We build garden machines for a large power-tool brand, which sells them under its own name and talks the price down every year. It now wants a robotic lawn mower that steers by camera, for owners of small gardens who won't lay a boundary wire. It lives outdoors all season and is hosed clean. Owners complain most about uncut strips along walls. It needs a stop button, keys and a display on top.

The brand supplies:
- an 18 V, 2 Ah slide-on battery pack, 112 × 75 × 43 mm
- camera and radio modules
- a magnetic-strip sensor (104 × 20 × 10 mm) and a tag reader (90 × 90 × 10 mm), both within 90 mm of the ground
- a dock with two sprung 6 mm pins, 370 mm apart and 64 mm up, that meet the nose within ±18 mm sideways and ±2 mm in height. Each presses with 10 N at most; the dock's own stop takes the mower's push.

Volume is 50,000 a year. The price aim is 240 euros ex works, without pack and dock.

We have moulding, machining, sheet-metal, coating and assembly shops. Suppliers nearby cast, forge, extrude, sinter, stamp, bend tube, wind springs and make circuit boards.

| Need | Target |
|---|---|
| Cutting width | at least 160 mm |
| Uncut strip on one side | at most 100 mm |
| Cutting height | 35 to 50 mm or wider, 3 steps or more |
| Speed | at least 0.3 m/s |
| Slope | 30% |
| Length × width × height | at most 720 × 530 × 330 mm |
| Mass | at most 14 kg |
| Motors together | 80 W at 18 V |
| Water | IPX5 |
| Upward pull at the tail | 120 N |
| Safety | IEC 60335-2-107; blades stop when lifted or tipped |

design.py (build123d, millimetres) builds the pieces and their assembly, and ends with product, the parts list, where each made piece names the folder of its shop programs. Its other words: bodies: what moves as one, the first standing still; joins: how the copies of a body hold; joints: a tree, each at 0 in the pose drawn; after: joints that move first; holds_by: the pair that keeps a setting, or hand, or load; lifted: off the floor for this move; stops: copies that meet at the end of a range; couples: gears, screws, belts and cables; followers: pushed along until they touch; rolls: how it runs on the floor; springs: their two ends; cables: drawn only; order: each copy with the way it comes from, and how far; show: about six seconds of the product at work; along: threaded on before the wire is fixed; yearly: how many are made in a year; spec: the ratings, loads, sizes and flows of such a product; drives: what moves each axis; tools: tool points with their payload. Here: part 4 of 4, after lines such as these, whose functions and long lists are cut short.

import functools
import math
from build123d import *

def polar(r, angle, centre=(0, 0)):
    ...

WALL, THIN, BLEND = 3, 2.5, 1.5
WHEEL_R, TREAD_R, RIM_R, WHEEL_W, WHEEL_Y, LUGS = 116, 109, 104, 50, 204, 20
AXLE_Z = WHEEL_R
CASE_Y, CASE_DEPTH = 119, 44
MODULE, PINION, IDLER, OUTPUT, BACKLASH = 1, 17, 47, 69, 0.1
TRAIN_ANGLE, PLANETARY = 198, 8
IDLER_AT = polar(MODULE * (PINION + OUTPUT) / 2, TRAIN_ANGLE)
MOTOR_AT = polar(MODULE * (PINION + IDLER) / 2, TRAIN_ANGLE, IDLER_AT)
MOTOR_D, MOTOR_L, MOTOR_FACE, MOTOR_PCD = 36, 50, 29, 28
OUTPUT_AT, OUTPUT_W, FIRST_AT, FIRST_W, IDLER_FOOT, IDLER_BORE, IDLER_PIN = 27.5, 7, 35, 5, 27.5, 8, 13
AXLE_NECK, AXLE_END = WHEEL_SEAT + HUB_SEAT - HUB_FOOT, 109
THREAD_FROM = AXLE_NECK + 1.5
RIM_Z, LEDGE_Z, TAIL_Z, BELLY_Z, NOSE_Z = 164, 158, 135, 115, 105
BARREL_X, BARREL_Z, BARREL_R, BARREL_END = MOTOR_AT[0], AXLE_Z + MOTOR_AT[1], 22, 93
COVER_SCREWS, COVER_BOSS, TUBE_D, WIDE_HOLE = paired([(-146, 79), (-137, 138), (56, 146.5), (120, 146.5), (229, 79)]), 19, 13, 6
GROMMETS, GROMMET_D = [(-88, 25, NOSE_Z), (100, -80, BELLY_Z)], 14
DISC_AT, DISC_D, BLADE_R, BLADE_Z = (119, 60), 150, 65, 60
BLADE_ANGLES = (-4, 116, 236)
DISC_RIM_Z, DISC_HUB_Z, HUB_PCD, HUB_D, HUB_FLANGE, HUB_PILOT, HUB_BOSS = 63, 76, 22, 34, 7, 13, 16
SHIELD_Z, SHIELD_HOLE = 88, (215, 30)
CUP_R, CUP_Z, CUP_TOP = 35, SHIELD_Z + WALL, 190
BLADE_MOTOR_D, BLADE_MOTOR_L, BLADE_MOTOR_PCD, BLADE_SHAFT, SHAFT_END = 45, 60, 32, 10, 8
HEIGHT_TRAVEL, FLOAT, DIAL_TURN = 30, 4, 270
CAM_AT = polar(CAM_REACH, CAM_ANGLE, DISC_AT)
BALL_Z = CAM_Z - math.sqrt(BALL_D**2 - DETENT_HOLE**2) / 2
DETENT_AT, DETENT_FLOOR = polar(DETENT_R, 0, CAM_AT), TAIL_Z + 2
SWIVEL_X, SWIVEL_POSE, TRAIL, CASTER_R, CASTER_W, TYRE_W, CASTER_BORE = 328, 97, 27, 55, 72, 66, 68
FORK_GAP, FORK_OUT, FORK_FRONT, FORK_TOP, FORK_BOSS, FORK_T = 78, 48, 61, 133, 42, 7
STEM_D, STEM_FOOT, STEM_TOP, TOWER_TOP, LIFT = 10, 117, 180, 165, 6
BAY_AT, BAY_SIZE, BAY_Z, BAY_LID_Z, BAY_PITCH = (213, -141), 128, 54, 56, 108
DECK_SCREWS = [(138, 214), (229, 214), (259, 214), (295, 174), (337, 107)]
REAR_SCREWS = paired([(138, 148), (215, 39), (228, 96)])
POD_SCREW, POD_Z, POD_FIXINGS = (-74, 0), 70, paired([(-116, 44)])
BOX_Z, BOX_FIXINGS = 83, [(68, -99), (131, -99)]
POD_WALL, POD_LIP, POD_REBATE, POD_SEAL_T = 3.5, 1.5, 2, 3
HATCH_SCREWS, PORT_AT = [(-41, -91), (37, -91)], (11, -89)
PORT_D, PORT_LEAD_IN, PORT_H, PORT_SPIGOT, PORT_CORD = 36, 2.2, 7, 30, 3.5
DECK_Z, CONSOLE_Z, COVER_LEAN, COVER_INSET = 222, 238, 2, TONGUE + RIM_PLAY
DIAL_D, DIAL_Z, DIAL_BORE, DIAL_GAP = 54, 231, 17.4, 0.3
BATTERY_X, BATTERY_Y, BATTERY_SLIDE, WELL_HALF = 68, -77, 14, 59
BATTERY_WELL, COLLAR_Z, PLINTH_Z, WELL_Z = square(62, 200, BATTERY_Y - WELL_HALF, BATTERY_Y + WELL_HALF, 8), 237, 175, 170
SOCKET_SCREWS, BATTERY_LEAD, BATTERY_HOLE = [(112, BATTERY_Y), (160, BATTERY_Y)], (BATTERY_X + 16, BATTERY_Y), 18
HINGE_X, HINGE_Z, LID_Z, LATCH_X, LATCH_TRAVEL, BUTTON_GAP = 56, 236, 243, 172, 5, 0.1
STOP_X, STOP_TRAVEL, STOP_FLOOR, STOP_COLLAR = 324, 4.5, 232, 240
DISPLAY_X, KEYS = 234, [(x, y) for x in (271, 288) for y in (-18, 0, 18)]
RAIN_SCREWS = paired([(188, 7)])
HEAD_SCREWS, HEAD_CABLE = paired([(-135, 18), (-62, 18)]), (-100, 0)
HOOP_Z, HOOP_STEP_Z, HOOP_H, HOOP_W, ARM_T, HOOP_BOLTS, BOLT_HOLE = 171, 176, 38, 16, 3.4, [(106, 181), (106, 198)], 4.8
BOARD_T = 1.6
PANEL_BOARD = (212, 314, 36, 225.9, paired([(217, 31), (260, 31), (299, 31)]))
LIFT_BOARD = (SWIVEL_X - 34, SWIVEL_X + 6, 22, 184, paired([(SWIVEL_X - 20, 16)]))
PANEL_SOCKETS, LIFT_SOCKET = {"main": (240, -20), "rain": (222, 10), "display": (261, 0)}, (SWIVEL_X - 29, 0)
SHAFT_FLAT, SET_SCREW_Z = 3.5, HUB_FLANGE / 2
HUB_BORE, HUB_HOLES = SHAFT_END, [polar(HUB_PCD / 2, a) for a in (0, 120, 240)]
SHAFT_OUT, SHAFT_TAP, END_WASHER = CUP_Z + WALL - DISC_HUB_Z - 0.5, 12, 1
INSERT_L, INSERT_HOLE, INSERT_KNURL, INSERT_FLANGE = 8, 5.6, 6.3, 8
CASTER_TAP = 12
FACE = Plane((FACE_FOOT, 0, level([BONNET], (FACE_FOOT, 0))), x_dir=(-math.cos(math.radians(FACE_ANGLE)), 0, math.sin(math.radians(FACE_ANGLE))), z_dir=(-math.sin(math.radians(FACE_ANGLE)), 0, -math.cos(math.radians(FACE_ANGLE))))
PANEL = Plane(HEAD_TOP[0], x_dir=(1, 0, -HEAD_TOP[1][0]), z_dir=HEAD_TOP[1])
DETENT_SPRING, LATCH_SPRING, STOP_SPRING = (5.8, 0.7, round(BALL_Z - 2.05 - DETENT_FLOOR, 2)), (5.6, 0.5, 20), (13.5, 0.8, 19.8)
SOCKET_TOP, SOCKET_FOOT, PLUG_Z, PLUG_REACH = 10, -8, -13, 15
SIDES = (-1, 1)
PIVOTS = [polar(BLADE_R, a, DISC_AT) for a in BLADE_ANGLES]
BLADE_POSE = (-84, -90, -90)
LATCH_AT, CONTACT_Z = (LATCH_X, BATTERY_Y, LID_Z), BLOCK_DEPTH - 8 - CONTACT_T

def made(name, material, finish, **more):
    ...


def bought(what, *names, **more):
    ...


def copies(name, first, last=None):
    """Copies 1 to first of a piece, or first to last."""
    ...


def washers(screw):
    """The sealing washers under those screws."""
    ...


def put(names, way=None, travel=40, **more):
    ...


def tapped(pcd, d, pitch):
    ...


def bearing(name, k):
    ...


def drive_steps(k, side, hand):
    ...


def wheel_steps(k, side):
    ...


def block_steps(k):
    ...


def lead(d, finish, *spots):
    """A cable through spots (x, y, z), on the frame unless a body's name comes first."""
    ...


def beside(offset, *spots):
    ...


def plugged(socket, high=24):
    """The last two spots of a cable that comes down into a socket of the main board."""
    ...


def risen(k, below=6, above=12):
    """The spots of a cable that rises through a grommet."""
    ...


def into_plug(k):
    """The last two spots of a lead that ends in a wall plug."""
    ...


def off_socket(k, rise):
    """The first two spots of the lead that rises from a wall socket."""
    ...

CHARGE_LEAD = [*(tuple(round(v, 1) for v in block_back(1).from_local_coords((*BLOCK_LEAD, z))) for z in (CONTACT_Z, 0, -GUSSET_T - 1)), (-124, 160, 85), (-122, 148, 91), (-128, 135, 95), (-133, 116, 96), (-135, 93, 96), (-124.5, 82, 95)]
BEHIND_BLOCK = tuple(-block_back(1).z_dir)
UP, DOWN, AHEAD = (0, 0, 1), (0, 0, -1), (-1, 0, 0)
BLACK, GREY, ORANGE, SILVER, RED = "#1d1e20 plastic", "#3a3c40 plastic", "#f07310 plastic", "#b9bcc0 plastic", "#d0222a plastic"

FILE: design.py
HANDS = ((1, -1, "Left"), (2, 1, "Right"))
CASTER_AXIS = [*polar(1, SWIVEL_POSE - 90), 0]
against = lambda way: [-v for v in way]
GEARMOTOR = f"brushless geared motor 36 mm, 18 V 15 W, 2700 rpm, {PLANETARY}:1, with Hall sensors"
BLADE_MOTOR = "brushless motor 45 mm, 18 V 50 W, 2800 rpm, with Hall sensors"
DRIVE_RATIO = PLANETARY * IDLER * OUTPUT / PINION**2
# Blades swing outward as the disc runs up
FLUNG = {f"blade {k + 1}": (a - pose + 180) % 360 - 180 for k, (a, pose) in enumerate(zip(BLADE_ANGLES, BLADE_POSE))}
PANEL_Z = PANEL_BOARD[3]

product = {
    "name": "Robotic lawn mower",
    "yearly": 50000,
    "pieces": {
        **made("Tub", "PA6-GF30", BLACK), **made("Cover", "ASA", GREY),
        **made("Rear chassis", "ASA", ORANGE), **made("Right deck", "ASA", BLACK), **made("Left deck", "ASA", BLACK), **made("Bay lid", "ASA", BLACK),
        **made("Comb", "PP-GF30", BLACK), **made("Charge block", "ASA", BLACK), **made("Block lid", "ASA", BLACK), **made("Charge contact", "brass C260", "nickel"),
        **made("Right reflector", "PC", RED), **made("Left reflector", "PC", RED),
        **made("Sensor pod", "ASA", BLACK), **made("Radio pod", "ASA", BLACK), **made("Hatch", "ASA", BLACK), **made("Guard", "ASA", BLACK),
        **made("Left drive case", "PA6-GF30", BLACK), **made("Right drive case", "PA6-GF30", BLACK), **made("Left drive lid", "PA6-GF30", BLACK), **made("Right drive lid", "PA6-GF30", BLACK),
        **made("Drive gasket", "foam", "black rubber"), **made("Motor pinion", "sintered steel", "steel"), **made("Idler gear", "sintered steel", "steel"), **made("Output gear", "sintered steel", "steel"),
        **made("Axle", "stainless steel 303", "stainless steel", threads=[{"male": True, "d": 8, "pitch": 1.25, "from": [0, 0, AXLE_END], "to": [0, 0, THREAD_FROM]}]),
        **made("Wheel rim", "PP-GF30", GREY), **made("Tyre", "TPE", "#202124 rubber"), **made("Wheel back", "PP-GF30", BLACK), **made("Wheel trim", "ASA", ORANGE),
        **made("Motor cup", "PA6-GF30", BLACK), **made("Shield", "PP-GF30", BLACK), **made("Side rail", "PP-GF30", BLACK), **made("Rail shoe", "stainless steel 304", "stainless steel"),
        **made("Disc hub", "aluminium 6061-T6", "aluminium", threads=[{"male": False, "d": 4, "pitch": 0.7, "from": [*at, 0], "to": [*at, HUB_FLANGE]} for at in HUB_HOLES]
               + [{"male": False, "d": 4, "pitch": 0.7, "from": [-HUB_D / 2, 0, SET_SCREW_Z], "to": [-HUB_BORE / 2, 0, SET_SCREW_Z]}]),
        **made("Disc", "PA6-GF30", "#2a2b2d plastic"), **made("Blade", "stainless steel 420", "stainless steel"),
        **made("Height cam", "acetal (POM)", "white plastic"), **made("Detent spring", "stainless steel 304", "stainless steel"), **made("Dial", "ASA", BLACK), **made("Dial grip", "ASA", ORANGE),
        **made("Caster fork", "aluminium A380", "aluminium"), **made("Caster stem", "stainless steel 303", "stainless steel"), **made("Stem cap", "PA6-GF30", BLACK),
        **made("Caster axle", "stainless steel 303", "stainless steel", threads=[{"male": False, "d": 5, "pitch": 0.8, "from": [0, 0, s * FORK_GAP / 2], "to": [0, 0, s * (FORK_GAP / 2 - CASTER_TAP)]} for s in SIDES]),
        **made("Caster hub", "ASA", ORANGE), **made("Caster tyre", "rubber EPDM", "#2a2c30 rubber"),
        **made("Main board", "FR4", "green"), **made("Lift board", "FR4", "green"), **made("Panel board", "FR4", "green"),
        **made("Display window", "PC", "clear"), **made("Keypad", "silicone", "#77797d rubber"), **made("Stop key", "ASA", RED), **made("Stop arm", "ASA", BLACK), **made("Stop spring", "stainless steel 304", "stainless steel"),
        **made("Battery lid", "ASA", GREY), **made("Latch button", "ASA", ORANGE), **made("Latch bolt", "acetal (POM)", BLACK), **made("Latch spring", "stainless steel 304", "stainless steel"),
        **made("Head", "ASA", SILVER), **made("Head panel", "ASA", BLACK), **made("Head face", "ASA", BLACK),
        **made("Right shoulder", "ASA", ORANGE), **made("Left shoulder", "ASA", ORANGE), **made("Crest", "ASA", BLACK), **made("Handle", "ASA", SILVER),
        **bought("TAPPING 4.2x13", "Cover screw", "Deck screw", "Chassis screw", "Comb screw", "Drive screw", "Shield screw", "Pod fixing screw", finish="black zinc"),
        **bought("TAPPING 4.2x32", "Handle screw", finish="black zinc"),
        **bought("TAPPING 3.5x13", "Block screw", "Pod screw", "Radio screw", "Guard screw", "Case screw", "Rail screw", "Dial screw", "Head screw", "Crest screw", "Socket screw", finish="black zinc"),
        **bought("TAPPING 3.5x9.5", "Bay screw", "Stop screw", "Block lid screw", finish="black zinc"), **bought("TAPPING 3.5x9.5", "Shoe screw", finish="stainless steel"),
        **bought("TAPPING 2.9x9.5", "Hatch screw", "Trim screw", "Main board screw", "Lift board screw", "Panel board screw", "Camera screw", "Stem cap screw", finish="black zinc"),
        **bought("TAPPING 2.9x13", "Latch screw", finish="black zinc"), **bought("TAPPING 2.9x6.5", "Contact screw", finish="stainless steel"),
        # Motor, disc, end, blade, set and caster screws have a locking patch, which their names leave out
        **bought("ISO7045 M3x6", "Gearmotor screw"), **bought("ISO7045 M4x8", "Blade motor screw"), **bought("ISO7045 M4x10", "Disc screw", finish="black zinc"),
        **bought("ISO7045 M4x10", "Rain electrode", finish="stainless steel"), **bought("ISO7380 M4x14", "Handle bolt", finish="black zinc"), **bought("ISO7380 M5x16", "Caster screw", finish="stainless steel"),
        **bought("ISO10511 M4", "Handle nut", "Electrode nut"), **bought("ISO7040 M8", "Wheel nut"), **bought("ISO7089 M8", "Wheel washer"), **bought("ISO4035 M8x1", "Socket nut"), **bought("ISO7380 M4x12", "End screw", finish="stainless steel"),
        **bought("ISO2338 8x100", "Guide rod"), **bought("DIN6799 12", "Gear clip"), **bought("MAGNET 3x1", "Stop magnet"),
        **bought("BEARING 6001-2RS", "Axle bearing inner ring", "Axle bearing outer ring"), **bought("BEARING 608-2RS", "Caster bearing inner ring", "Caster bearing outer ring"),
        **bought("ISO4026 M4x8", "Set screw"), **bought("BALL 6", "Detent ball"), **bought("ORING 14x2", "Dial seal"), **bought("ORING 14x2.5", "Lens seal"),
        # Clip and magnet lie on the wet side of the stem's cap: the magnet is epoxy-coated, and the O-ring is NBR, for the bushes' oil
        **bought("DIN6799 8", "Stem clip", finish="stainless steel"), **bought("MAGNET 4x2", "Magnet"), **bought("ORING 20x2", "Stem cap seal"),
        **bought("ORING 30x3.5", "Hatch seal"), **bought("ORING 39x1.5", "Motor seal"), **bought("ORING 8x1.5", "Socket seal"),
        **bought("hardened and ground pin 6 e7 x 35", "Idler pin", material="bearing steel 100Cr6", finish="steel", grams=7.7),
        **bought("wave spring washer 21 x 27 x 0.3 for a 28 mm bearing", "Wave washer", material="spring steel", finish="steel", grams=0.5, flexible=True),
        **bought("large washer DIN 9021, 4.3 x 12 x 1", "End washer", material="stainless steel 304", finish="stainless steel", grams=0.8),
        **bought("flanged heat-set insert M4, knurl 6.3, for a 5.6 hole", "Blade insert", material="brass C360", finish="brass", grams=1.4, threads=[{"male": False, "d": 4, "pitch": 0.7, "from": [0, 0, 0], "to": [0, 0, -INSERT_L - 0.8]}]),
        **bought("sealed M8 panel socket IP67, 4 pins, 4 A", "Wall socket", material="PA6-GF30", finish=BLACK, grams=4, threads=[{"male": True, "d": 8, "pitch": 1, "from": [0, 0, -1], "to": [0, 0, SOCKET_FOOT]}]),
        **bought("angled M8 snap-in plug IP67, 4 pins, 4 A", "Wall plug", material="PA6-GF30", finish=BLACK, grams=4),
        **bought("radial shaft seal 12 x 22 x 5", "Shaft seal", material="rubber NBR", finish="black rubber", grams=3),
        # A steel ring in each washer takes the screw's force and limits the rubber's squeeze to 20%. It is drawn as one rubber ring
        **bought("bonded sealing washer 4.2 x 8 x 1", "Sealing washer", material="rubber EPDM", finish="black rubber", grams=0.3),
        **bought("bonded sealing washer 4.2 x 11 x 1", "Cover washer", material="rubber EPDM", finish="black rubber", grams=0.5),
        **bought("split cable grommet for a 14 mm hole and a 3 mm cable", "Grommet", material="rubber EPDM", finish="black rubber", grams=1.1),
        **bought("push-in breather and drain plug for an 8 mm hole", "Breather", material="rubber EPDM", finish="black rubber", grams=0.5),
        **bought("EPDM sponge ring 10 x 22 x 6", "Drain seal", material="foam", finish="black rubber", grams=0.3),
        **bought("self-adhesive soft EPDM sponge ring 6.5 x 10 x 3", "Stop seal", material="foam", finish="black rubber", grams=0.02),
        **bought("bellows with a cuff for 82 and a lipped cuff for 70, 20 to 60 long", "Bellows", material="rubber EPDM", finish="black rubber", grams=22),
        **bought("stainless boot band 4.6 x 0.4, for 87", "Bellows band", material="stainless steel 304", finish="stainless steel", grams=4.5, flexible=True),
        **bought("flanged plain bearing 10 x 14 x 12", "Stem bush", material="sintered bronze", finish="bronze", grams=7),
        # The pin's knurl is drawn smooth
        **bought("knurled hinge pin 3 x 124", "Hinge pin", material="stainless steel 304", finish="stainless steel", grams=6.9),
        **bought("self-adhesive EPDM sponge strip 6 x 6, cut to length, ends bonded", "Perimeter seal", material="foam", finish="black rubber", grams=7),
        **bought("self-adhesive EPDM sponge tape 4 x 5, 490 long", "Lid seal", material="foam", finish="black rubber", grams=1.2),
        **bought("self-adhesive EPDM sponge tape 2.5 x 3, 360 long, ends bonded", "Head seal", material="foam", finish="black rubber", grams=0.4),
        **bought("self-adhesive EPDM sponge tape 2 x 3, 400 long, ends bonded", "Sensor pod seal", material="foam", finish="black rubber", grams=0.4),
        **bought("self-adhesive EPDM sponge tape 2 x 3, 290 long, ends bonded", "Radio pod seal", material="foam", finish="black rubber", grams=0.3),
        **bought("self-adhesive EPDM sponge tape 2.5 x 1.5, 420 long", "Case seal", material="foam", finish="black rubber", grams=0.3),
        **bought("rubber socket for a 6 mm peg, 9 x 6", "Shoulder socket", material="rubber EPDM", finish="black rubber", grams=0.3),
        **bought("split cable grommet for an 18 mm hole and a 5 mm cable", "Battery grommet", material="rubber EPDM", finish="black rubber", grams=1.8),
        **bought("plain bearing 6 x 8 x 12", "Idler bush", material="sintered bronze", finish="bronze", grams=1.9),
        **bought("zinc-plated steel flat bar 50 x 12, cut to 122", "Tail weight", material="steel", finish="steel", grams=574),
        **bought("shouldered blade screw M4", "Blade screw", material="stainless steel 304", finish="stainless steel", grams=1.8, threads=[{"male": True, "d": 4, "pitch": 0.7, "from": [0, 0, 0], "to": [0, 0, -5.25]}]),
        **bought(GEARMOTOR, "Gearmotor", material="steel", finish="steel", grams=287, threads=tapped(MOTOR_PCD, 3, 0.5)), **bought(GEARMOTOR, "Gearmotor shaft", material="steel", finish="steel", grams=13),
        **bought(BLADE_MOTOR, "Blade motor", material="steel", finish="steel", grams=411, threads=tapped(BLADE_MOTOR_PCD, 4, 0.7)),
        **bought(BLADE_MOTOR, "Blade motor shaft", material="steel", finish="steel", grams=29, threads=[{"male": False, "d": 4, "pitch": 0.7, "from": [0, 0, SHAFT_OUT], "to": [0, 0, SHAFT_OUT - SHAFT_TAP]}]),
        **bought("lithium-ion tool battery pack 20 V 2 Ah with protection board and thermistor", "Battery", material="ABS", finish=BLACK, grams=400),
        **bought("slide-on socket for a 20 V tool battery", "Battery socket", material="PA6-GF30", finish=BLACK, grams=45),
        **bought("wide-angle full-HD camera module with vision processor, 5 V 3 W", "Camera", material="PC", finish="#14161c plastic", grams=30),
        **bought("graphic LCD module 128 x 64 with flat cable, 3.3 V", "Display", material="glass", finish="#8fb4d4 plastic", grams=18),
        **bought("potted RFID reader with antenna, 5 V 1 W", "Tag reader", material="ABS", finish=BLACK, grams=110),
        **bought("potted magnetic strip sensor, 5 V", "Strip sensor", material="ABS", finish=BLACK, grams=30),
        **bought("Wi-Fi and Bluetooth radio module, 5 V 1 W", "Radio module", material="ABS", finish=BLACK, grams=35),
        **bought("waterproof speaker 28 mm, 8 ohm 0.5 W", "Speaker", material="ABS", finish=BLACK, grams=7),
    },

    "bodies": {
        "frame": ["Tub-1"],
        **{f"{hand.lower()} wheel": [f"{name}-{k}" for name in ("Axle", "Output gear", "Gear clip", "Wheel rim", "Tyre", "Wheel back", "Wheel washer", "Wheel nut", "Wheel trim", "Trim screw")] + copies("Axle bearing inner ring", 2 * k - 1, 2 * k) for k, _, hand in HANDS},
        **{f"{hand.lower()} idler": [f"Idler gear-{k}", f"Idler bush-{k}"] for k, _, hand in HANDS},
        # "rotor" is the gearmotor's output shaft: the true rotor turns eight times as fast inside it
        **{f"{hand.lower()} rotor": [f"Gearmotor shaft-{k}", f"Motor pinion-{k}"] for k, _, hand in HANDS},
        "carrier": ["Motor cup-1", "Blade motor-1", "Motor seal-1", "Shield-1", "Side rail-1", "Rail shoe-1", "Shoe screw-1", *copies("Blade motor screw", 4), *copies("Shield screw", 3), *copies("Rail screw", 3)],
        "disc": ["Disc-1", "Disc hub-1", "Set screw-1", "End washer-1", "End screw-1", "Blade motor shaft-1", *copies("Disc screw", 3), *copies("Blade insert", 3), *copies("Blade screw", 3)],
        **{f"blade {k}": [f"Blade-{k}"] for k in (1, 2, 3)},
        "dial": ["Height cam-1", "Dial-1", "Dial grip-1", "Dial screw-1", "Dial seal-1"],
        "detent": ["Detent ball-1"],
        "fork": ["Caster fork-1", "Caster stem-1", "Stem clip-1", "Magnet-1", "Caster axle-1", *copies("Caster screw", 2), *copies("Caster bearing inner ring", 2)],
        "caster wheel": ["Caster tyre-1", *copies("Caster hub", 2), *copies("Caster bearing outer ring", 2)],
        "stop key": ["Stop key-1", "Stop arm-1", "Stop seal-1", *copies("Stop magnet", 2), "Stop screw-1"],
        "lid": ["Battery lid-1", "Lid seal-1", "Latch spring-1"],
        "latch": ["Latch button-1", "Latch bolt-1", "Latch screw-1"],
    },
    "joins": [
        # Pinion and output gear drive through flats, and retaining compound takes up their play. Inner rings are a light push fit between shoulders, drawn size on size
        *[join for k, _, hand in HANDS for join in (
            [f"Gear clip-{k}", f"Axle-{k}", "snap"], [f"Axle bearing outer ring-{2 * k}", f"{hand} drive lid-1", "press"],
            [f"Axle bearing inner ring-{2 * k - 1}", f"Axle-{k}", "press"], [f"Axle bearing inner ring-{2 * k}", f"Axle-{k}", "press"],
            [f"Shaft seal-{k}", f"{hand} drive lid-1", "press"], [f"Idler pin-{k}", f"{hand} drive case-1", "press"], [f"Output gear-{k}", f"Axle-{k}", "glue"], [f"Case seal-{k}", f"{hand} drive case-1", "glue"], [f"Motor pinion-{k}", f"Gearmotor shaft-{k}", "glue"],
            [f"Idler bush-{k}", f"Idler gear-{k}", "press"], [f"Tyre-{k}", f"Wheel rim-{k}", "overmould"], [f"Wheel back-{k}", f"Wheel rim-{k}", "weld"], [f"Wheel trim-{k}", f"Wheel rim-{k}", "press"],
            [f"Guide rod-{k}", "Tub-1", "press"], [f"Stem bush-{k}", "Tub-1", "press"], [f"{hand} reflector-1", "Tub-1", "glue"],
            [f"Caster bearing outer ring-{k}", f"Caster hub-{k}", "press"], [f"Caster bearing inner ring-{k}", "Caster axle-1", "press"], ["Caster tyre-1", f"Caster hub-{k}", "press"])],
        *[[name, "Tub-1", "press"] for name in (*copies("Grommet", len(GROMMETS)), "Breather-1")], *[[f"Wall plug-{k}", f"Wall socket-{k}", "press"] for k in (1, 2, 3)],
        ["Perimeter seal-1", "Cover-1", "glue"], ["Drain seal-1", "Cover-1", "glue"], ["Tail weight-1", "Tub-1", "glue"], ["Lid seal-1", "Battery lid-1", "glue"], ["Bellows-1", "Tub-1", "clamp"], ["Bellows band-1", "Bellows-1", "clamp"],
        *[[name, piece, "press"] for k, name in enumerate(copies("Shoulder socket", 6)) for piece in ("Cover-1", ("Right shoulder-1", "Left shoulder-1")[k % 2])], ["Battery grommet-1", "Cover-1", "press"],
        # The knurled inserts are set with heat
        *[[name, "Disc-1", "press"] for name in copies("Blade insert", 3)],
        ["Caster hub-1", "Caster hub-2", "weld"], ["Caster stem-1", "Caster fork-1", "press"], ["Stem clip-1", "Caster stem-1", "snap"], ["Magnet-1", "Caster stem-1", "glue"], *[[name, "Stop arm-1", "glue"] for name in copies("Stop magnet", 2)],
        ["Hinge pin-1", "Cover-1", "press"], ["Battery-1", "Battery socket-1", "snap"],
        ["Tag reader-1", "Bay lid-1", "glue"], ["Strip sensor-1", "Sensor pod-1", "glue"], ["Radio module-1", "Radio pod-1", "glue"], ["Speaker-1", "Hatch-1", "glue"],
        ["Sensor pod seal-1", "Sensor pod-1", "glue"], ["Radio pod seal-1", "Radio pod-1", "glue"], ["Stop seal-1", "Stop arm-1", "glue"],
        ["Display-1", "Panel board-1", "glue"], ["Display window-1", "Cover-1", "glue"], ["Head face-1", "Head-1", "glue"], ["Head panel-1", "Head-1", "glue"], ["Head seal-1", "Head-1", "glue"],
    ],
    "joints": [
        *[{"name": f"{hand.lower()} {name}", "type": "hinge", "on": "frame", "moves": f"{hand.lower()} {name}", "at": [x, side * y, AXLE_Z + z], "axis": [0, -1, 0]}
          for _, side, hand in HANDS for name, (x, z), y in (("wheel", (0, 0), WHEEL_Y), ("idler", IDLER_AT, CASE_Y + FIRST_AT), ("rotor", MOTOR_AT, CASE_Y + FIRST_AT))],
        {"name": "dial", "type": "hinge", "on": "frame", "moves": "dial", "at": [*CAM_AT, DIAL_Z], "axis": UP, "range": [0, DIAL_TURN], "holds_by": ["Detent ball-1", "Height cam-1"]},
        {"name": "detent", "type": "slide", "on": "frame", "moves": "detent", "at": [*DETENT_AT, BALL_Z], "axis": UP, "range": [-1.5, 0]},
        {"name": "height", "type": "slide", "on": "frame", "moves": "carrier", "at": [*DISC_AT, CUP_TOP], "axis": UP, "range": [-HEIGHT_TRAVEL - 0.5, FLOAT]},
        {"name": "disc", "type": "hinge", "on": "carrier", "moves": "disc", "at": [*DISC_AT, DISC_HUB_Z], "axis": UP},
        *[{"name": f"blade {k + 1}", "type": "hinge", "on": "disc", "moves": f"blade {k + 1}", "at": [*at, BLADE_Z], "axis": UP} for k, at in enumerate(PIVOTS)],
        {"name": "swivel", "type": "turn-slide", "on": "frame", "moves": "fork", "at": [SWIVEL_X, 0, TAIL_Z], "axis": UP, "range": [-LIFT, 0], "holds_by": "load", "lifted": True},
        {"name": "caster roll", "type": "hinge", "on": "fork", "moves": "caster wheel", "at": [*polar(TRAIL, SWIVEL_POSE, (SWIVEL_X, 0)), CASTER_R], "axis": CASTER_AXIS},
        {"name": "stop", "type": "slide", "on": "frame", "moves": "stop key", "at": [STOP_X, 0, STOP_FLOOR], "axis": DOWN, "range": [0, STOP_TRAVEL]},
        # Fully open, the lid has passed upright and leans on the crest by its weight
        {"name": "lid", "type": "hinge", "on": "frame", "moves": "lid", "at": [HINGE_X, BATTERY_Y, HINGE_Z], "axis": [0, -1, 0], "range": [0, 99], "after": {"latch": LATCH_TRAVEL}, "holds_by": "hand"},
        {"name": "latch", "type": "slide", "on": "lid", "moves": "latch", "at": LATCH_AT, "axis": AHEAD, "range": [0, LATCH_TRAVEL]},
    ],
    "stops": [
        {"joint": "dial", "at": 0, "between": ["Height cam-1", "Tub-1"]}, {"joint": "dial", "at": DIAL_TURN, "between": ["Height cam-1", "Tub-1"]},
        {"joint": "stop", "at": 0, "between": ["Stop arm-1", "Cover-1"]}, {"joint": "stop", "at": STOP_TRAVEL, "between": ["Stop key-1", "Cover-1"]},
        {"joint": "latch", "at": 0, "between": ["Latch button-1", "Battery lid-1"]}, {"joint": "latch", "at": LATCH_TRAVEL, "between": ["Latch button-1", "Battery lid-1"]},
        {"joint": "lid", "at": 99, "between": ["Battery lid-1", "Crest-1"]},
    ],
    "couples": [couple for k, _, hand in HANDS for couple in (
        {"follows": f"{hand.lower()} idler", "drive": f"{hand.lower()} wheel", "ratio": -OUTPUT / PINION, "between": [f"Idler gear-{k}", f"Output gear-{k}"]},
        {"follows": f"{hand.lower()} rotor", "drive": f"{hand.lower()} idler", "ratio": -IDLER / PINION, "between": [f"Motor pinion-{k}", f"Idler gear-{k}"]})],
    "followers": [{"joint": "height", "between": ["Motor cup-1", "Height cam-1"], "toward": -1}, {"joint": "detent", "between": ["Detent ball-1", "Height cam-1"], "toward": 1}],
    "springs": [
        {"copy": "Detent spring-1", "from": ["frame", [*DETENT_AT, DETENT_FLOOR]], "to": ["detent", [*DETENT_AT, DETENT_FLOOR + DETENT_SPRING[2]]]},
        {"copy": "Stop spring-1", "from": ["frame", [STOP_X, 0, STOP_FLOOR]], "to": ["stop key", [STOP_X, 0, STOP_FLOOR + STOP_SPRING[2]]]},
        {"copy": "Latch spring-1", "from": ["lid", [LATCH_X - 25, BATTERY_Y, LID_Z - 5.7]], "to": ["latch", [LATCH_X - 5, BATTERY_Y, LID_Z - 5.7]]},
        {"copy": "Bellows-1", "from": ["frame", [*DISC_AT, BELLY_Z]], "to": ["carrier", [*DISC_AT, SHIELD_Z + WALL]]},
    ],
    # Wheels: 0.045 N m at the motor, 90:1, 78% efficient. Disc: driven directly.
    "drives": [
        *[{"joint": f"{hand.lower()} wheel", "by": [f"Gearmotor-{k}", f"Gearmotor shaft-{k}"], "rated": round(0.045 * DRIVE_RATIO * 0.78, 1), "peak": 6, "speed": round(2700 * 6 / DRIVE_RATIO)} for k, _, hand in HANDS],
        {"joint": "disc", "by": ["Blade motor-1", "Blade motor shaft-1"], "rated": 0.15, "peak": 0.3, "speed": 2800 * 6},
    ],
    "tools": [{"on": "Disc-1", "at": [*DISC_AT, BLADE_Z], "payload_kg": 0}],
    "rolls": {"along": AHEAD, "wheels": [["left wheel", "Tyre-1"], ["right wheel", "Tyre-2"], ["caster roll", "Caster tyre-1"]]},
    # Rails: the pack's 18 V (20 V full, 10 A peak) passes the main board's fuse and its power switch, which the power key closes and the processor holds or lets go.
    #   Behind the switch lie the three motor bridges, a 12 V regulator for the blade's controller and a 5 V 2 A converter, which feeds camera, radio, tag reader, strip sensor,
    #   the wheels' Hall sensors and a 3.3 V 0.3 A regulator for the processor, panel and lift boards.
    #   The dock's adapter (20 V, limited to 1.5 A) feeds that converter too, so it wakes a mower whose pack is flat, and charges the pack through a fuse, a shunt and a two-transistor switch.
    # Each wheel motor (1.2 A, 2.5 A peak) has a one-chip bridge, and the blade motor (3.1 A, 6 A peak) a controller with six transistors.
    #   Each has its own enable, speed and current signals, and one cable with three phases and five Hall wires. There are no brakes: a bridge that isn't enabled shorts its windings.
    # The stop key's two Hall switches (panel board) and the caster's two (lift board) are closed while all is well, and are pulled up on the main board: an open wire or a lost magnet means stop.
    #   All four reach the processor and the gates. The stop key brakes the blade at once, while the processor slows the wheels at 0.4 m/s2 and a timer disables their bridges after 1 s.
    #   Lifting or tilting brakes the blade alone, so that the mower can still drive off a slope.
    # Each cable holds all the cores of its plug (the pack's: plus, minus and thermistor), but for the split ribbons of the two small boards. Board plugs and ring terminals are not drawn
    "cables": [
        # The pack's, the camera's and the panel's leads each have a loop, so that the cover stands 130 above the tub while they are plugged in
        lead(5, "red rubber", (*BATTERY_LEAD, PLINTH_Z + 4), (*BATTERY_LEAD, 166), (102, -77, 148), (122, -98, 147), (100, -122, 147), (62, -112, 149), (42, -80, 164), (37, -46, 178), *plugged("battery", 22)),
        lead(4, "black rubber", (-199, 0, 255), (-189, 0, 264), (-168, 0, 264), (-118, 0, 254), (*HEAD_CABLE, 234), (*HEAD_CABLE, 202), (-88, -12, 182), (-88, -38, 175), (-118, -54, 175), (-148, -34, 176), (-154, 0, 177), (-142, 20, 176), *plugged("camera", 20)),
        *[lead(2.4, "grey rubber", *beside(y, (*PANEL_SOCKETS["main"], PANEL_Z), (*PANEL_SOCKETS["main"], 210), (256, -20, 190), (262, -18, 168), (244, -14, 154), (218, -10, 162), (198, -8, 182), (120, -8, 192), (62, -7, 187), *plugged("panel"))) for y in (-1.3, 1.3)],
        lead(0.3, "#c8862a plastic", (DISPLAY_X + 19, 0, PANEL_Z + BOARD_T + 0.6), (*PANEL_SOCKETS["display"], PANEL_Z + BOARD_T + 0.6)),
        *[lead(5, "black rubber", (BARREL_X, side * 103, BARREL_Z + MOTOR_D / 2), (BARREL_X, side * 103, 140), (-76, side * 88, 172), (-82, side * 62, 175), *plugged(f"{hand.lower()} motor", 20)) for _, side, hand in HANDS],
        lead(5, "black rubber", ("carrier", DISC_AT[0], DISC_AT[1], CUP_Z + WALL + BLADE_MOTOR_L), ("carrier", DISC_AT[0], DISC_AT[1], 182), ("carrier", 102, 60, 203), ("carrier", 78, 60, 204), (36, 76, 200), (10, 64, 188), *plugged("blade motor")),
        # The charging leads and the tag reader's are parted at the wall's sockets
        *[cable for k, side, finish in ((0, 1, "red rubber"), (1, -1, "black rubber")) for cable in (
            lead(3, finish, *((x, side * y, z) for x, y, z in CHARGE_LEAD), *into_plug(k)),
            lead(3, finish, *off_socket(k, 32), (-104, side * 102, 178), (-60, side * 60 - 20, 190), (0, side * 20 - 42, 187), (21, side * 4 - 48, 175), *plugged("charge", 20)))],
        lead(5, "black rubber", (BAY_AT[0], -96, 62), (BAY_AT[0], -81, 62), (BAY_AT[0], -65, 79), (211, -63, 100), *into_plug(2)),
        lead(3, "black rubber", *off_socket(2, 2), (155, -50, 161), (100, -58, 152), (40, -64, 150), (-4, -62, 165), (-20, -54, 170), *plugged("tag reader", 18)),
        lead(3, "grey rubber", (-90, 25, POD_Z + POD_WALL + 10), *risen(0, 8, 6), (-98, 24, 120), (-126, 16, 121), (-139, 10, 138), (-136, 4, 160), *plugged("strip sensor", 16)),
        lead(3, "grey rubber", (100, -82, BOX_Z + POD_WALL + 10), *risen(1, 8, 10), (84, -78, 137), (20, -74, 140), (-38, -64, 169), *plugged("radio", 20)),
        lead(2, "red rubber", (*PORT_AT, BELLY_Z + PORT_H + 6), (*PORT_AT, 141), (2, -78, 159), (-11, -58, 164), *plugged("speaker", 14)),
        *[lead(1.4, "white rubber", *beside(y, (*LIFT_SOCKET, LIFT_BOARD[3] + BOARD_T), (*LIFT_SOCKET, 198), (284, 0, 207), (250, 2, 186), (180, 3, 176), (100, 6, 179), (60, 9, 178), *plugged("lift", 20))) for y in (-3, -1, 1, 3)],
        *[lead(1.5, "white rubber", (x, y, DECK_Z - 9.2), (x + 2, y, 205), (208, y, 203), (220, 10 + y / 4, 210), (PANEL_SOCKETS["rain"][0], 10 + y / 4, PANEL_Z)) for x, y in RAIN_SCREWS],
    ],
    "order": [
        put("Tub-1"), put("Tail weight-1", UP, 80), put("Breather-1", UP, 80), put(copies("Socket seal", 3), UP, 80), put(copies("Wall socket", 3), UP, 80), put(copies("Socket nut", 3), DOWN), put([*copies("Guide rod", 2), "Stem bush-2"], UP, 70), put("Stem bush-1", DOWN),
        put("Right reflector-1", DOWN, 60), put("Left reflector-1", DOWN, 60),
        *[step for k, side, hand in HANDS for step in drive_steps(k, side, hand)],
        {"group": "sensor pod", "steps": [put("Sensor pod-1"), put("Strip sensor-1", UP), put("Sensor pod seal-1", UP)]}, put("@sensor pod", DOWN, 60),
        put(washers("Pod screw"), DOWN, 60), put("Pod screw-1", DOWN, 60), put(washers("Pod fixing screw"), UP, 80), put(copies("Pod fixing screw", 2), UP, 80),
        {"group": "radio pod", "steps": [put("Radio pod-1"), put("Radio module-1", UP), put("Radio pod seal-1", UP)]}, put("@radio pod", DOWN, 60), put(washers("Radio screw"), UP, 80), put(copies("Radio screw", 2), UP, 80),
        put(copies("Grommet", len(GROMMETS)), UP, 80),
        {"group": "hatch", "steps": [put("Hatch-1"), put("Hatch seal-1", UP), put("Speaker-1", UP)]}, put("@hatch", DOWN, 70), put(copies("Hatch screw", 2), DOWN, 70), put("Guard-1", DOWN, 70), put(copies("Guard screw", 2), DOWN, 70),
        put("Detent spring-1", UP, 90), put("Detent ball-1", UP, 80), put("Height cam-1", UP, 80), put("Dial seal-1", UP),
        {"group": "cutter", "steps": [put("Motor cup-1"), put("Motor seal-1", UP, 130), put(["Blade motor-1", "Blade motor shaft-1"], UP, 130), put(copies("Blade motor screw", 4), DOWN), put("Disc hub-1", DOWN),
                                       put("End washer-1", DOWN), put("End screw-1", DOWN), put("Set screw-1", (*polar(1, BLADE_ANGLES[0] + 180), 0))]}, put("@cutter", UP, 160),
        put("Bellows-1", DOWN, 70), put("Bellows band-1", in_place="wound"),
        *[{"group": f"hub {k}", "steps": [put(f"Caster hub-{k}"), put(bearing("Caster", k), way)]} for k, way in ((1, against(CASTER_AXIS)), (2, CASTER_AXIS))],
        {"group": "caster wheel", "steps": [put("Caster tyre-1"), put("@hub 1", CASTER_AXIS, 80), put("Caster axle-1", against(CASTER_AXIS), 90), put("@hub 2", against(CASTER_AXIS), 80)]},
        {"group": "caster", "steps": [put("Caster fork-1"), put("Caster stem-1", UP), put("Magnet-1", UP), put("@caster wheel", DOWN, 90), put("Caster screw-1", CASTER_AXIS), put("Caster screw-2", against(CASTER_AXIS))]},
        put("@caster", DOWN, 140), {"put": ["Stem clip-1"], "path": [[14, 0, 0], [0, 0, 70]]}, put("Stem cap seal-1", UP), put("Stem cap-1", UP), put(copies("Stem cap screw", 2), UP),
        put(["Lift board-1", "Main board-1"], UP, 110), put(copies("Lift board screw", 2) + copies("Main board screw", 6), UP, 110),
        {"group": "face", "steps": [put("Head face-1"), put("Lens seal-1", against(FACE.z_dir)), put("Camera-1", against(FACE.z_dir)), put(copies("Camera screw", 2), against(FACE.z_dir))]},
        {"group": "head", "steps": [put("Head-1"), put("@face", DOWN, 90), put("Head seal-1", DOWN), put("Head panel-1", PANEL.z_dir)]},
        {"group": "panel", "steps": [put("Panel board-1"), put("Display-1", UP)]},
        {"group": "arm", "steps": [put("Stop arm-1"), put(copies("Stop magnet", 2), UP), put("Stop seal-1", UP)]},
        {"group": "lid", "steps": [put("Battery lid-1"), put("Lid seal-1", DOWN), put("Latch button-1", UP), put("Latch spring-1", DOWN), put("Latch bolt-1", DOWN), put("Latch screw-1", DOWN)]},
        {"group": "top", "steps": [
            put("Cover-1"), put(["Perimeter seal-1", "Drain seal-1"], DOWN), put("Display window-1", UP), put("Keypad-1", DOWN, 90), put("@panel", DOWN, 90), put(copies("Panel board screw", 6), DOWN, 90),
            put("Stop spring-1", UP), put("Stop key-1", UP), put("@arm", DOWN, 70), put("Stop screw-1", DOWN, 70), put(washers("Rain electrode"), UP, 50), put(copies("Rain electrode", 2), UP, 50), put(copies("Electrode nut", 2), DOWN, 70),
            put("@head", UP, 70), put(washers("Head screw"), DOWN, 100), put(copies("Head screw", 4), DOWN, 100), put("Crest-1", UP, 60), put(copies("Crest screw", 2), DOWN, 110),
            put("Handle-1", UP, 130), put(copies("Handle bolt", 2), (0, -1, 0)), put(copies("Handle bolt", 3, 4), (0, 1, 0)),
            *[{"put": names[2 * k - 2:2 * k], "path": [[0, -side * 0.1, 0], [0, -side * 8.5, 0], [0, 0, -60]]} for names in (washers("Handle nut"), copies("Handle nut", 4)) for k, side, _ in HANDS],
            put("Battery grommet-1", UP, 80), put("Battery socket-1", UP, 80), put(copies("Socket screw", 2), UP, 80), put(copies("Shoulder socket", 6), UP, 90)]},
        put("@top", UP, 100), put(copies("Cover washer", len(COVER_SCREWS)), DOWN, 130), put(copies("Cover screw", len(COVER_SCREWS)), DOWN, 130), put(copies("Handle screw", 2), DOWN, 45),
        put("Rear chassis-1", DOWN, 140), put(copies("Chassis screw", len(REAR_SCREWS)), DOWN, 100),
        *[put(f"{hand} deck-1", (0, side, 0), 190) for _, side, hand in HANDS], put(copies("Deck screw", 2 * len(DECK_SCREWS)), DOWN, 80),
        {"group": "bay", "steps": [put("Bay lid-1"), put("Tag reader-1", UP)]}, put("@bay", DOWN), put(copies("Bay screw", 4), DOWN), put(copies("Wall plug", 3), DOWN, 80),
        *block_steps(1), *block_steps(2),
        {"group": "comb", "steps": [put("Comb-1"), *(put(f"@block {k}", against(BEHIND_BLOCK), 70) for k in (1, 2)), put(copies("Block screw", 4), BEHIND_BLOCK, 50)]}, put("@comb", DOWN, 70), put(copies("Comb screw", 4), DOWN, 70),
        {"group": "shield", "steps": [put("Shield-1"), put("Side rail-1", DOWN), put(copies("Rail screw", 3), DOWN, 50), put("Rail shoe-1", DOWN), put("Shoe screw-1", DOWN)]}, put("@shield", DOWN, 60), put(copies("Shield screw", 3), DOWN, 50),
        {"group": "disc", "steps": [put("Disc-1"), put(copies("Blade insert", 3), UP), put(copies("Blade", 3), DOWN), put(copies("Blade screw", 3), DOWN)]},
        {"put": ["@disc"], "path": [[0, 0, -7], [0, -8, 0], [0, 0, -50]]}, put(copies("Disc screw", 3), DOWN, 50),
        {"put": ["Battery-1"], "path": [[BATTERY_SLIDE, 0, 0], [0, 0, 80]]}, {"put": ["@lid"], "path": [[-2.35, 0, 0], [0, 0, 40]]}, put("Hinge pin-1", (0, -1, 0), 160),
        put("Dial-1", UP, 70), put("Dial grip-1", UP, 70), put("Dial screw-1", UP, 70), put(["Right shoulder-1", "Left shoulder-1"], UP, 90),
        *[step for k, side, _ in HANDS for step in wheel_steps(k, side)],
    ],
    "show": [
        {"move": {"dial": DIAL_TURN, "swivel.turn": -SWIVEL_POSE}, "seconds": 1.5},
        {"move": {"disc": 720, **FLUNG}, "seconds": 0.8},
        {"move": {"disc": 4320, "roll": 700}, "seconds": 2.5, "steady": True},
        {"move": {"stop": STOP_TRAVEL, "disc": 4680}, "seconds": 0.5},
        {"move": {"stop": 0, "latch": LATCH_TRAVEL, "dial": 0}, "seconds": 0.7},
        {"move": {"lid": 90}, "seconds": 0.8},
    ],
    "spec": {"grams": 12000, "volts": 18, "watts": 80, "ip": 45, "loads": [{"on": "Handle-1", "newtons": 120, "way": UP, "at": [378, 0, HOOP_Z]}]},
}
